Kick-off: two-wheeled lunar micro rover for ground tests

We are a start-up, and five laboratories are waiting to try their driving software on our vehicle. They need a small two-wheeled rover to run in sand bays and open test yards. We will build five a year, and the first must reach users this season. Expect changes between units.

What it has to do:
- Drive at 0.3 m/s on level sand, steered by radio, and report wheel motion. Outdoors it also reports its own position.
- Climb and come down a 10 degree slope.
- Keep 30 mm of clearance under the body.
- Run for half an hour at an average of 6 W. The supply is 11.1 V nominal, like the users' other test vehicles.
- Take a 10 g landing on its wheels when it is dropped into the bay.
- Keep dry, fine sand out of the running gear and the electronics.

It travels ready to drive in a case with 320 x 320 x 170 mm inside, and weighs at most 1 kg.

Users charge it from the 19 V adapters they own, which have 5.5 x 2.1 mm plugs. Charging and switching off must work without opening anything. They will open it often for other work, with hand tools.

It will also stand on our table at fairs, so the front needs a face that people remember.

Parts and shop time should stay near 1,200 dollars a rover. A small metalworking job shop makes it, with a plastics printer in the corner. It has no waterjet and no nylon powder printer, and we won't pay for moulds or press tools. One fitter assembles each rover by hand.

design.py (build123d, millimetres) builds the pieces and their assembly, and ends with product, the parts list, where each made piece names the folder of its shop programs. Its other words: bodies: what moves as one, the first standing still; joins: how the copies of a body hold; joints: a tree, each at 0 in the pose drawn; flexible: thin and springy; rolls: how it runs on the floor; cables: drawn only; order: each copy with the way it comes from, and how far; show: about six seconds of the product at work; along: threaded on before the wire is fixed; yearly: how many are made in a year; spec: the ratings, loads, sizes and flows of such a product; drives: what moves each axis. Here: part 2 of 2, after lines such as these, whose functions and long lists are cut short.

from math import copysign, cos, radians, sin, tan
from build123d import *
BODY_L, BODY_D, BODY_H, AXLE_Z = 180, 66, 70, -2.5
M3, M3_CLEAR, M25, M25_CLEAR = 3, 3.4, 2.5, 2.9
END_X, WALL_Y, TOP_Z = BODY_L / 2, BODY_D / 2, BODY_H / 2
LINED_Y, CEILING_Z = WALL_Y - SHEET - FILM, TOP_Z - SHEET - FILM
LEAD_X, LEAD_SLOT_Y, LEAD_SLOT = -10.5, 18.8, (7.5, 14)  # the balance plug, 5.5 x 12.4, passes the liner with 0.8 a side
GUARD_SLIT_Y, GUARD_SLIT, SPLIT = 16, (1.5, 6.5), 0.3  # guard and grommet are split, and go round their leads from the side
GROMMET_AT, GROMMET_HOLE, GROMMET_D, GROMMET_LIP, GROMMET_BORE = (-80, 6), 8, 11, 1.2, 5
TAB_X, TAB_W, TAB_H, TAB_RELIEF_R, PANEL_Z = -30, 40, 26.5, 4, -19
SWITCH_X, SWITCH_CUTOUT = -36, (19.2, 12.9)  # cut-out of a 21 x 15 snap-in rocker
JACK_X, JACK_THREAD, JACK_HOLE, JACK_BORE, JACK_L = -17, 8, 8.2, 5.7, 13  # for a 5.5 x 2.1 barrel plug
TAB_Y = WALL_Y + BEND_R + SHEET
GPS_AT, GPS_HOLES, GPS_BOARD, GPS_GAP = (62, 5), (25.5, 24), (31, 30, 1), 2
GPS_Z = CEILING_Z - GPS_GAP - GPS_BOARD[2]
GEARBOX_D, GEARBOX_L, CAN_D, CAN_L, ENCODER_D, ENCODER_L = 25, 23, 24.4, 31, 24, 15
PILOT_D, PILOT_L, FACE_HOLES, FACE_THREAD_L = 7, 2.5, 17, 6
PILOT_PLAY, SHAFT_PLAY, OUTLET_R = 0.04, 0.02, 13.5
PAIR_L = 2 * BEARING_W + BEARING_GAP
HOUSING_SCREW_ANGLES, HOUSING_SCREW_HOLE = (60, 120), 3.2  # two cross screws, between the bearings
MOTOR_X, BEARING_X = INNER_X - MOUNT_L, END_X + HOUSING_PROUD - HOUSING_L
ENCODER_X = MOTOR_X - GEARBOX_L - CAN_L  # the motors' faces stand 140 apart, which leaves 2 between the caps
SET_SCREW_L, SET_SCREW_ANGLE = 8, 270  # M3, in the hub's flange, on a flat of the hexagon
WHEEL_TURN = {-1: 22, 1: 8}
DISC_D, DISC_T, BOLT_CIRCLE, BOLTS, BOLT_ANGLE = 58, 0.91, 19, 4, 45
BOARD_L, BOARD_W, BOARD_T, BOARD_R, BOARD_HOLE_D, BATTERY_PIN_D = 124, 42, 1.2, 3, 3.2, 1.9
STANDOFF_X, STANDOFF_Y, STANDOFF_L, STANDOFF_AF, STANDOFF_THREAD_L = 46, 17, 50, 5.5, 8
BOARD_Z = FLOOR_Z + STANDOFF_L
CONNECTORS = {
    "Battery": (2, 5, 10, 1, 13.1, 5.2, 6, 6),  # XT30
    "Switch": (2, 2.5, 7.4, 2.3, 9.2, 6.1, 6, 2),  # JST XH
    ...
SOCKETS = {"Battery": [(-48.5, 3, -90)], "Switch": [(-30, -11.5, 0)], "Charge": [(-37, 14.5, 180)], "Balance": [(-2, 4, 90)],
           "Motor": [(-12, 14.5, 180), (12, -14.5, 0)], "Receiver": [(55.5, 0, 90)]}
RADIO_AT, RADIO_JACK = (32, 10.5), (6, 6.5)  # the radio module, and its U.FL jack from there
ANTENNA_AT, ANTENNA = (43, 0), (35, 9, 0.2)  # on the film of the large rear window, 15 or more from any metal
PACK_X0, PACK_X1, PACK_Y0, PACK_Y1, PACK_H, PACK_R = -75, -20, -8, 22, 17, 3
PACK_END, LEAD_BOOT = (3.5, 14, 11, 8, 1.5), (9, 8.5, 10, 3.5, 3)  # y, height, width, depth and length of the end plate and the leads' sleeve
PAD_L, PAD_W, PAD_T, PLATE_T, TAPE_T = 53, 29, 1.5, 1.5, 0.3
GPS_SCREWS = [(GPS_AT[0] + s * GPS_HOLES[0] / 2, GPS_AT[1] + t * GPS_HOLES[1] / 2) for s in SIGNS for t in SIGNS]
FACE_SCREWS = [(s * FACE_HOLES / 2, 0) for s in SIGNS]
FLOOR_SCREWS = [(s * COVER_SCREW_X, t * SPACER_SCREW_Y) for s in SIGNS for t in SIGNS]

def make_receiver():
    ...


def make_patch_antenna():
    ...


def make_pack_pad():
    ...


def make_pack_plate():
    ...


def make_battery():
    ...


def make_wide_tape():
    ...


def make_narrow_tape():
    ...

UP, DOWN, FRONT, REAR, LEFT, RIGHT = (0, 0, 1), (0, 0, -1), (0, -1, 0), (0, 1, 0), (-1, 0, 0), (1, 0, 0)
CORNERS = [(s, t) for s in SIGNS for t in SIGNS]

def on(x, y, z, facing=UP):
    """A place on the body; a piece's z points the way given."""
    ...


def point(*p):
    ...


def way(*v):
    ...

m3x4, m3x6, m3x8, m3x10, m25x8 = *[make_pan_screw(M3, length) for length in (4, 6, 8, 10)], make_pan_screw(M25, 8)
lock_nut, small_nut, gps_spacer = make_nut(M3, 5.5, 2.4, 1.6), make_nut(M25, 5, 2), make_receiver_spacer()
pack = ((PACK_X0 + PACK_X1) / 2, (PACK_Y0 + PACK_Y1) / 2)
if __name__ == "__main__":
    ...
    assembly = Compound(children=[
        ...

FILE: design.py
        on(*GPS_AT, GPS_Z) * make_receiver(),  # Receiver-1
        on(*GPS_AT, GPS_Z + GPS_BOARD[2]) * make_patch_antenna(),  # Patch antenna-1
        *[on(x, y, CEILING_Z - GPS_GAP) * gps_spacer for x, y in GPS_SCREWS],  # Receiver spacer
        *[on(x, y, TOP_Z) * m25x8 for x, y in GPS_SCREWS],  # Receiver screw
        *[on(x, y, GPS_Z, DOWN) * small_nut for x, y in GPS_SCREWS],  # Receiver nut
        on(*pack, TOP_Z) * make_pack_pad(),  # Pack pad-1
        on(*pack, TOP_Z + PAD_T) * make_pack_plate(),  # Pack plate-1
        on(0, 0, TOP_Z) * make_battery(),  # Battery-1
        on(0, 0, TOP_Z) * make_wide_tape(),  # Wide tape-1
        on(0, 0, TOP_Z) * make_narrow_tape(),  # Narrow tape-1
    ])


# ---------------------------------------------------------------- the product

def copies(name, *numbers):
    return [f"{name}-{n}" for n in numbers]


def nth(name, k, count):
    """The k-th set of so many copies, counted from 1."""
    return copies(name, *range((k - 1) * count + 1, k * count + 1))


def put(names, direction, travel=20):
    return {"put": names if isinstance(names, list) else [names], "from": way(*direction), "travel": travel}


def made(folder, material, finish):
    return {"folder": folder, "material": material, "finish": finish}


def tapped(*holes):
    return [{"male": False, "d": M3, "pitch": 0.5, "from": list(a), "to": list(b)} for a, b in holes]


def leads(d, colours, *stations):
    """Wires side by side. A station is a point on the body, the heading there, and the step from one wire to the next."""
    middle = (len(colours) - 1) / 2
    return [{"d": d, "finish": f"{colour} plastic", "through": [["body", point(*(Vector(p) + Vector(step) * (k - middle))), way(*heading)] for p, heading, step in stations]} for k, colour in enumerate(colours)]


def at_plug(kind, k=0):
    """The station at which wires enter a plug."""
    _, pitch, _, _, front, height, _, grip = CONNECTORS[kind]
    x, y, turn = SOCKETS[kind][k]
    inward = Vector(REAR).rotate(Axis.Z, turn)
    return Vector(x, y, BOARD_Z + BOARD_T + height / 2) - inward * (front + grip), inward, Vector(pitch, 0).rotate(Axis.Z, turn)


def motor_leads(k, side):
    x = side * (ENCODER_X - ENCODER_L / 2)
    return leads(1.1, ["red", "black", "green", "blue", "yellow", "white"],
                 ((x, -side * OUTLET_R, AXLE_Z), (0, -side, 0), (side * 1.3, 0, 0)), ((x, -side * 29, 11), UP, (side * 1.7, 0, 0)), at_plug("Motor", k))


def switch_lead(side, *stations):
    p, inward, step = at_plug("Switch")
    return leads(1.3, ["red"], *[(*s, (0, 0, 0)) for s in [(p - step * side / 2, -inward), *stations, ((SWITCH_X + side * 3.5, TAB_Y - 17, PANEL_Z), REAR)]])


def drive_steps(k, side):
    """The motor is lowered in with its mount. The sleeve, and then the hub with its bearings, are plugged in through the end plate, which centres the mount."""
    out, back = (side, 0, 0), (-side, 0, 0)
    radial = lambda angle: (0, side * cos(radians(angle)), sin(radians(angle)))
    inboard, outboard = zip(nth("Bearing outer ring", k, 2), nth("Bearing inner ring", k, 2))
    return [
        {"group": f"drive {k}", "steps": [
            {"put": [f"Gearmotor-{k}", f"Motor shaft-{k}", f"Encoder-{k}"]}, put(f"Motor mount-{k}", out), put(nth("Motor screw", k, 2), out, 30)]},
        put(f"@drive {k}", UP, 80),
        put(nth("Mount screw", k, 3), out),
        put(f"Drive sleeve-{k}", out, 30),
        {"group": f"housing {k}", "steps": [{"put": [f"Bearing housing-{k}"]}, put(f"Felt ring-{k}", back)]},
        {"group": f"hub {k}", "steps": [
            {"put": [f"Hub-{k}"]}, put(f"@housing {k}", back, 25), put(list(outboard), back), put(f"Bearing spacer-{k}", back), put(list(inboard), back), put(f"Circlip-{k}", back, 10)]},
        put(f"@hub {k}", out, 40),
        *[put(screw, radial(a), 40) for screw, a in zip(nth("Housing screw", k, 2), HOUSING_SCREW_ANGLES)],
        put(f"Set screw-{k}", radial(SET_SCREW_ANGLE + WHEEL_TURN[side])),
    ]


def bracket_steps(k, side, end):
    wall_nut, end_nut = nth("Clinch nut", k, 2)
    return [
        {"group": f"bracket {k}", "steps": [{"put": [f"Corner bracket-{k}"]}, put(wall_nut, (0, -end, 0)), put(end_nut, (-side, 0, 0), 30)]},
        put(f"@bracket {k}", UP),
        put(f"Bracket screw-{k}", (side, 0, 0)),
    ]


def wheel_steps(k, side):
    out = (side, 0, 0)
    return [
        put(f"Wheel disc-{k}", out),
        {"group": f"tyre {k}", "steps": [{"put": [f"Tyre-{k}"]}, put(f"Wheel rim-{k}", out, 40)]},
        put(f"@tyre {k}", out),
        put(nth("Wheel bolt", k, BOLTS), out, 40),
    ]


def wheel_body(k):
    single = ("Hub", "Set screw", "Motor shaft", "Drive sleeve", "Bearing spacer", "Circlip", "Wheel disc", "Wheel rim", "Tyre")
    return [f"{name}-{k}" for name in single] + nth("Bearing inner ring", k, 2) + nth("Wheel bolt", k, BOLTS)


SIDES = [(1, -1, "left wheel"), (2, 1, "right wheel")]
PLUGGED = [(kind, k, turn) for kind in SOCKETS for k, (_, _, turn) in enumerate(SOCKETS[kind], 1)]
GEARMOTOR = "DC gear motor 25D x 69L 99:1 12 V 79 rpm 1.8 A with 5 V Hall encoder"
RECEIVER = "GPS receiver module 3.3 V with patch antenna"
CONNECTOR_NAMES = {"Battery": "XT30 2-pole 15 A", "Switch": "JST XH 2-pole 3 A", "Charge": "JST PH 2-pole 2 A", "Balance": "JST XH 4-pole 3 A", "Motor": "JST PH 6-pole 2 A", "Receiver": "JST PH 4-pole 2 A"}
SHEET_ALLOY, BAR_ALLOY = "aluminium 5052-H32", "aluminium 6061-T6"

product = {
    "name": "Two-wheeled lunar micro rover",
    "yearly": 5,
    "pieces": {
        "Chassis": made("chassis", SHEET_ALLOY, "polished aluminium"),
        "Cover": made("cover", SHEET_ALLOY, "aluminium"),
        "Front liner": made("front_liner", "PET", "black plastic"),
        "Rear liner": made("rear_liner", "PET", "black plastic"),
        "Top liner": made("top_liner", "PET", "black plastic"),
        "Lead guard": made("lead_guard", "rubber EPDM", "black rubber"),
        "Status film": made("status_film", "PET", "#dfe6e8 plastic"),
        "Receiver lid": made("receiver_lid", "PETG", "#dfe6e8 plastic"),
        "Corner bracket": made("corner_bracket", SHEET_ALLOY, "aluminium"),
        "Cross spacer": made("cross_spacer", BAR_ALLOY, "aluminium"),
        "Motor mount": made("motor_mount", BAR_ALLOY, "aluminium"),
        "Bearing housing": made("bearing_housing", BAR_ALLOY, "aluminium"),
        "Felt ring": made("felt_ring", "felt", "grey felt"),
        "Bearing spacer": made("bearing_spacer", BAR_ALLOY, "aluminium"),
        "Drive sleeve": made("drive_sleeve", "stainless steel 303", "stainless steel"),
        "Hub": made("hub", BAR_ALLOY, "aluminium"),
        "Wheel disc": made("wheel_disc", SHEET_ALLOY, "polished aluminium"),
        "Wheel rim": made("wheel_rim", "PETG", "black plastic"),
        "Tyre": made("tyre", "foam", "black rubber"),
        "Tail strip": made("tail_strip", SHEET_ALLOY, "aluminium"),
        "Tail shoe": made("tail_shoe", "stainless steel 303", "stainless steel"),
        "Control board": made("control_board", "FR4", "green plastic"),
        "Pack pad": made("pack_pad", "foam", "black rubber"),
        "Pack plate": made("pack_plate", "phenolic laminate", "#a8854f plastic"),
        "Gearmotor": {"bought": GEARMOTOR, "material": "steel", "finish": "zinc steel", "grams": 86.7, "threads": tapped(*[((x, y, 0), (x, y, -FACE_THREAD_L)) for x, y in FACE_SCREWS])},
        "Motor shaft": {"bought": GEARMOTOR, "material": "steel", "finish": "steel", "grams": 2.3},
        "Encoder": {"bought": GEARMOTOR, "material": "ABS", "finish": "black plastic", "grams": 6},
        "Bearing outer ring": {"bought": "BEARING 6800", "grams": 3.8},
        "Bearing inner ring": {"bought": "BEARING 6800", "grams": 1.8},
        "Battery": {"bought": "LiPo battery 3S 11.1 V 550 mAh with protection board, balancer and thermistor", "material": "plastic", "finish": "#1c1c1e plastic", "grams": 52},
        "Wide tape": {"bought": "black cloth adhesive tape, wide", "material": "fabric", "finish": "#262626 rubber", "grams": 1, "flexible": True},
        "Narrow tape": {"bought": "black cloth adhesive tape, narrow", "material": "fabric", "finish": "#262626 rubber", "grams": 0.3, "flexible": True},
        "Receiver": {"bought": RECEIVER, "material": "FR4", "finish": "blue plastic", "grams": 4},
        "Patch antenna": {"bought": RECEIVER, "material": "ceramic", "finish": "#d2b49c plastic", "grams": 3},
        "Receiver spacer": {"bought": "nylon spacer 2.9 x 5 x 2", "material": "PA6", "finish": "white plastic", "grams": 0.03},
        "Standoff": {"bought": "nylon hex standoff M3 x 50, female both ends", "material": "PA6", "finish": "white plastic", "grams": 1.4,
                     "threads": tapped(((0, 0, 0), (0, 0, STANDOFF_THREAD_L)), ((0, 0, STANDOFF_L), (0, 0, STANDOFF_L - STANDOFF_THREAD_L)))},
        "Power switch": {"bought": "SWITCH rocker", "finish": "black plastic"},
        "Charging jack": {"bought": "JACK 5.5x2.1", "finish": "black plastic"},
        "Jack nut": {"bought": "panel nut M8x1, 10 across, 2 thick", "material": "brass", "finish": "nickel", "grams": 0.6,
                     "threads": [{"male": False, "d": JACK_THREAD, "pitch": 1, "from": [0, 0, 0], "to": [0, 0, 2]}]},
        "Dust plug": {"bought": "silicone dust plug for a 5.5 x 2.1 socket", "material": "silicone", "finish": "black rubber", "grams": 0.3},
        "Radio antenna": {"bought": "self-adhesive film antenna 2.4 GHz 35 x 9, with 200 mm lead and U.FL plug", "material": "PET", "finish": "black plastic", "grams": 0.15},
        "Circlip": {"bought": "circlip DIN 471 10 x 1", "material": "spring steel", "finish": "blackened steel", "grams": 0.34, "flexible": True},
        "Grommet": {"bought": "split rubber grommet 5 x 8 x 11", "material": "rubber", "finish": "black rubber", "grams": 0.3},
        **{f"{kind} {part}": {"bought": f"{name} {part}", "material": "PA6", "finish": "yellow plastic" if kind == "Battery" else "white plastic", "grams": 0.6}
           for kind, name in CONNECTOR_NAMES.items() for part in ("socket", "plug")},
        **{name: {"bought": f"ISO7045 {size}", "finish": "stainless steel"} for name, size in [
            ("Bracket screw", "M3x6"), ("Upper cover screw", "M3x6"), ("Lower cover screw", "M3x8"), ("Floor screw", "M3x6"), ("Mount screw", "M3x6"), ("Housing screw", "M3x4"),
            ("Wheel bolt", "M3x10"), ("Tail screw", "M3x8"), ("Shoe screw", "M3x6"), ("Standoff screw", "M3x8"), ("Board screw", "M3x8"),
            ("Receiver screw", "M2.5x8")]},
        "Motor screw": {"bought": "ISO7380 M3x6", "finish": "stainless steel"},
        "Set screw": {"bought": f"ISO4026 M3x{SET_SCREW_L}", "finish": "stainless steel"},
        "Tail nut": {"bought": "ISO10511 M3"},
        "Receiver nut": {"bought": "ISO4032 M2.5"},
        "Clinch nut": {"bought": "CLINCH M3"},
    },
    "bodies": {"body": ["Chassis-1"], **{name: wheel_body(k) for k, _, name in SIDES}},
    "joins": [
        *[[f"{name} liner-1", "Cover-1", "glue"] for name in ("Front", "Rear", "Top")],
        *[[nut, f"Corner bracket-{k}", "press"] for k in range(1, 5) for nut in nth("Clinch nut", k, 2)],
        ["Radio antenna-1", "Rear liner-1", "glue"],
        *[[race, f"Hub-{k}", "press"] for k, _, _ in SIDES for race in nth("Bearing inner ring", k, 2)],
        *[[f"Circlip-{k}", f"Hub-{k}", "snap"] for k, _, _ in SIDES],
        *[[f"Drive sleeve-{k}", f"Motor shaft-{k}", "glue"] for k, _, _ in SIDES],  # retaining compound fills the D-hole's play; hot air frees it
        *[[f"Tyre-{k}", f"Wheel rim-{k}", "glue"] for k, _, _ in SIDES],  # contact cement
        ["Dust plug-1", "Charging jack-1", "press"],
        *[[f"{kind} socket-{k}", "Control board-1", "solder"] for kind, k, _ in PLUGGED],
        *[[f"{kind} plug-{k}", f"{kind} socket-{k}", "press"] for kind, k, _ in PLUGGED],  # held by their contacts and lock ramps, and pulled by hand
        ["Power switch-1", "Chassis-1", "snap"],
        ["Grommet-1", "Cover-1", "snap"],
        ["Status film-1", "Cover-1", "glue"],
        ["Receiver lid-1", "Cover-1", "glue"],
        # Guard, pad, plate and pack lie on double-sided tape, which peels off for a change of pack
        ["Lead guard-1", "Top liner-1", "glue"],
        ["Pack pad-1", "Cover-1", "glue"],
        ["Pack plate-1", "Pack pad-1", "glue"],
        ["Battery-1", "Pack plate-1", "glue"],
        *[[strip, under, "glue"] for strip in ("Wide tape-1", "Narrow tape-1") for under in ("Battery-1", "Cover-1")],
    ],
    "joints": [{"name": name, "type": "hinge", "on": "body", "moves": name, "at": point(side * (BEARING_X + PAIR_L / 2), 0, AXLE_Z), "axis": [1, 0, 0]} for _, side, name in SIDES],
    # At 11.1 V a motor runs free at 73 rpm and gives 0.3 N m at 51 rpm; its bridge limits it to 1.36 A, which is 0.8 N m.
    "drives": [{"joint": name, "by": [f"Gearmotor-{k}", f"Motor shaft-{k}"], "rated": 0.3, "peak": 0.8, "speed": 306} for k, _, name in SIDES],
    # Forward, the tail takes the motors' reaction. Braking and in reverse its weight does, up to 0.14 N m: 13 degrees downhill, or backing against a drag of 0.24 of the weight.
    # A stop on shorted motors from top speed would lift it by 26 degrees. The controller eases off once the inertial sensor sees it rise faster than 60 degrees a second, or the nose dip 10 degrees below level.
    # It leaves a rut by turning on the spot, where the two reactions cancel, and driving out forward.
    "rolls": {"along": [0, -1, 0], "wheels": [[name, f"Tyre-{k}"] for k, _, name in SIDES]},
    # Rails
    #   11.1 V, 2.9 A at most: battery, red and black lead, XT30 J1, 5 A fuse F1, J2, two red leads, rocker switch (the stop: it cuts drives and logic), both bridges
    #   3.3 V, 0.5 A: step-down converter U1, for controller U4, inertial sensor U5 and the receiver
    #   5 V, 20 mA: regulator U6, for both encoders; dividers bring their four signals down to 3.2 V
    #   19 V, 0.4 A from a plug-in adapter: jack, two leads, J8, diode D2 (the jack is dead, and safe against wrong poles), charger U7 (LT3652); the cover stays on
    #   12.55 V, 0.45 A (0.8 C) at most, whatever the adapter: U7, F1, the pack's protection and balancer. U7 takes 17 to 24 V and draws nothing from a 12 V adapter;
    #     it charges from 0 to 45 C only, and stops after 3 hours
    # Left motor and encoder: bridge U2 (DRV8871, 1.36 A), resettable fuse F2 (holds 0.6 A, trips at 1.2 A, so a jammed motor is cut off), J3, six leads (motor red, black; encoder ground, supply, A, B)
    # Right motor and encoder: bridge U3, F3, J4, six leads likewise
    # Pack's thermistor (10k, to the pack's minus): blue wire of the balance lead, J5, U7
    # Cell voltages: its other three wires, J5, three dividers (50 uA with the charger's, also when off), the controller's analogue inputs
    # Receiver: four leads (supply, ground, data in and out), J6, the controller's second serial port
    # Radio: U4's U.FL jack, coaxial lead, film antenna
    # The leads from the cover have slack to be unplugged with the cover lifted clear.
    "cables": [
        *leads(1.5, ["red", "black"],
               ((PACK_X0, 4, 51), LEFT, (0, 3, 0)), ((-88, 4, 44.5), DOWN, (0, 2.5, 0)), ((-84, 5, 39.5), (1, 0.4, -0.3), (0, 2, 0)), ((*GROMMET_AT, TOP_Z - 1), DOWN, (0, 1.7, 0)),
               ((-81, -8, 20), (0, -1, -0.7), (1.2, 0.8, -1)), ((-81, -23, -2), DOWN, (1.7, 0, 0)), ((-73, -23, -12), RIGHT, (0, 0, 1.7)), ((-66, -23, 0), UP, (-1.7, 0, 0)),
               ((-72, -14, 17), (-0.6, 1, 0.5), (-1.7, 0, 0)), ((-76, -5, 20.5), REAR, (-1.7, 1.5, 0)), (*at_plug("Battery")[:2], (0, CONNECTORS["Battery"][1], 0))),
        *leads(1.1, ["#4aa3e8", "#1fa37a", "white", "#f0806a"],
               ((PACK_X1 + LEAD_BOOT[4], 10.5, TOP_Z + LEAD_BOOT[1]), RIGHT, (0, 1.4, 0.3)), ((LEAD_X, GUARD_SLIT_Y, TOP_Z - 1), (0.2, 0, -1), (0, 1.4, 0)), ((-4, 15, 29.5), (1, -0.1, 0), (0, 1.4, 0)),
               ((39, 10, 30.5), RIGHT, (0, 1.4, 0)),
               ((43, 10, 26.5), DOWN, (0, 1.4, 0)), ((39, 10, 22.5), LEFT, (0, 1.4, 0)), ((22, 6, 22), (-1, -0.3, 0), (0, 2, 0)), at_plug("Balance")),
        *leads(1.1, ["red", "black", "yellow", "white"],
               ((GPS_AT[0] - GPS_BOARD[0] / 2, 2, GPS_Z), LEFT, (0, 1.5, 0)), ((24, -9, 29), FRONT, (-1.3, 0, 0)), ((48, -20, 26), RIGHT, (0, -1.3, 0)), ((76, -9, 22), REAR, (1.3, 0, 0)),
               at_plug("Receiver")),
        *[lead for k, side, _ in SIDES for lead in motor_leads(k - 1, side)],
        *leads(1.1, ["red", "black"],
               (at_plug("Charge")[0], REAR, at_plug("Charge")[2]), ((-34, 29, 12), (0.4, 0, -1), (-1.5, 0, 0)), ((-23, 20, -5), (0.5, -0.6, -1), (-1.5, 0, 0)),
               ((JACK_X - 1, 14, -14.5), DOWN, (-2, 0, 0)), ((JACK_X, TAB_Y - JACK_L, PANEL_Z), REAR, (-3, 0, 0))),
        *leads(1.1, ["grey"], *[(p, heading, (0, 0, 0)) for p, heading in [
            ((RADIO_AT[0] + RADIO_JACK[0], RADIO_AT[1] + RADIO_JACK[1], BOARD_Z + BOARD_T + 3.1), (1, 0, 0.6)), ((52, 17, 25), RIGHT), ((68, 18, 18), (0.6, 0, -1)), ((72, 20, -8), DOWN),
            ((52, 24, -27), LEFT), ((16, 24, -27), LEFT), ((11, 24, -22), UP), ((16, 25, -17), RIGHT), ((37, 28, -15), (1, 0.2, 0.2)),
            ((ANTENNA_AT[0], LINED_Y - 0.8, ANTENNA_AT[1] - ANTENNA[1] / 2), UP)]]),
        *switch_lead(-1, ((-28.5, -28, 15), DOWN), ((-33, -27, -14), (-0.2, 0, -1)), ((-38, -16, -27), (-0.2, 1, 0)), ((SWITCH_X - 3.5, 4, -21), (0, 1, 0.3))),
        *switch_lead(1, ((-31, -28, 15), DOWN), ((-30, -29, -25), DOWN), ((-24, -29.5, -32.7), (1, -0.7, 0)), ((-12, -34.8, -32.7), RIGHT), ((0, -29.5, -32.7), (0.6, 1, 0)),
                     ((-6, -19, -31), (-1, 0.4, 0.1)), ((SWITCH_X + 3.5, 4, -22), (0, 1, 0.3))),
    ],
    # The cover's screws go in dry; the others in metal with medium threadlocker, and those in or through plastics with a grade that is safe for them, at 0.1 N m.
    # The mount screws are tightened once the bearing housing is in, and the set screw before the sleeve's compound has set.
    # The balance plug drops through the bare window as the pack is laid on; guard and grommet then go round the leads.
    "order": [
        {"put": ["Chassis-1"]},
        {"group": "tail", "steps": [{"put": ["Tail shoe-1"]}, put("Tail strip-1", UP), put(copies("Shoe screw", 1, 2), UP)]},
        put("@tail", UP, 80),
        put(copies("Tail screw", 1, 2), DOWN),
        put(copies("Tail nut", 1, 2), UP, 80),
        put("Charging jack-1", REAR),
        put("Jack nut-1", FRONT),
        put(["Power switch-1", "Dust plug-1"], REAR),
        put(copies("Cross spacer", 1, 2), UP, 80),
        put(nth("Standoff", 1, 4), UP, 80),
        put(nth("Floor screw", 1, len(FLOOR_SCREWS)) + nth("Standoff screw", 1, 4), DOWN),
        *[step for k, side, _ in SIDES for step in drive_steps(k, side)],
        *[step for k, (side, end) in enumerate(CORNERS, 1) for step in bracket_steps(k, side, end)],
        {"group": "board", "steps": [{"put": ["Control board-1"]}, put([f"{kind} socket-{k}" for kind, k, _ in PLUGGED], UP)]},
        put("@board", UP, 30),
        put(nth("Board screw", 1, 4), UP),
        *[{"put": [f"{kind} plug-{k}"], "path": [way(*Vector(0, -7).rotate(Axis.Z, turn)), way(0, 0, 30)]} for kind, k, turn in PLUGGED],
        {"group": "cover", "steps": [
            {"put": ["Cover-1"]},
            put("Top liner-1", DOWN, 80),
            put(["Front liner-1", "Rear liner-1"], DOWN, 80),
            put("Radio antenna-1", FRONT, 10),
            put(nth("Receiver screw", 1, 4), UP),
            put(nth("Receiver spacer", 1, 4), DOWN, 80),
            put(["Receiver-1", "Patch antenna-1"], DOWN, 80),
            put(nth("Receiver nut", 1, 4), DOWN, 80),
            put(["Status film-1", "Receiver lid-1"], UP),
            put("Pack pad-1", UP), put("Pack plate-1", UP), put("Battery-1", UP),
            put("Lead guard-1", UP),
            put("Grommet-1", LEFT),
            put(["Wide tape-1", "Narrow tape-1"], UP, 30)]},
        put("@cover", UP, 80),
        *[put(nth("Upper cover screw", k, 2) + nth("Lower cover screw", k, 2), wall) for k, wall in ((1, FRONT), (2, REAR))],
        *[step for k, side, _ in SIDES for step in wheel_steps(k, side)],
    ],
    "show": [
        {"move": {"roll": 230}, "seconds": 1.5},
        {"move": {"roll": 460}, "seconds": 1.5},
        {"move": {"roll": 0}, "seconds": 3},
    ],
    "spec": {
        "grams": 720,
        "volts": 11.1, "watts": 6, "run_hours": 0.5,
        "loads": [
            *[{"joint": name, "newton_metres": 0.8} for _, _, name in SIDES],
            {"on": "Tail shoe-1", "newtons": 12, "way": [0, 0, 1]},  # both motors stalled, 1.6 N m at 193 mm, and a knock
            {"on": "Chassis-1", "newtons": 60, "way": [0, 0, -1]},  # a landing at 10 g
        ],
    },
}
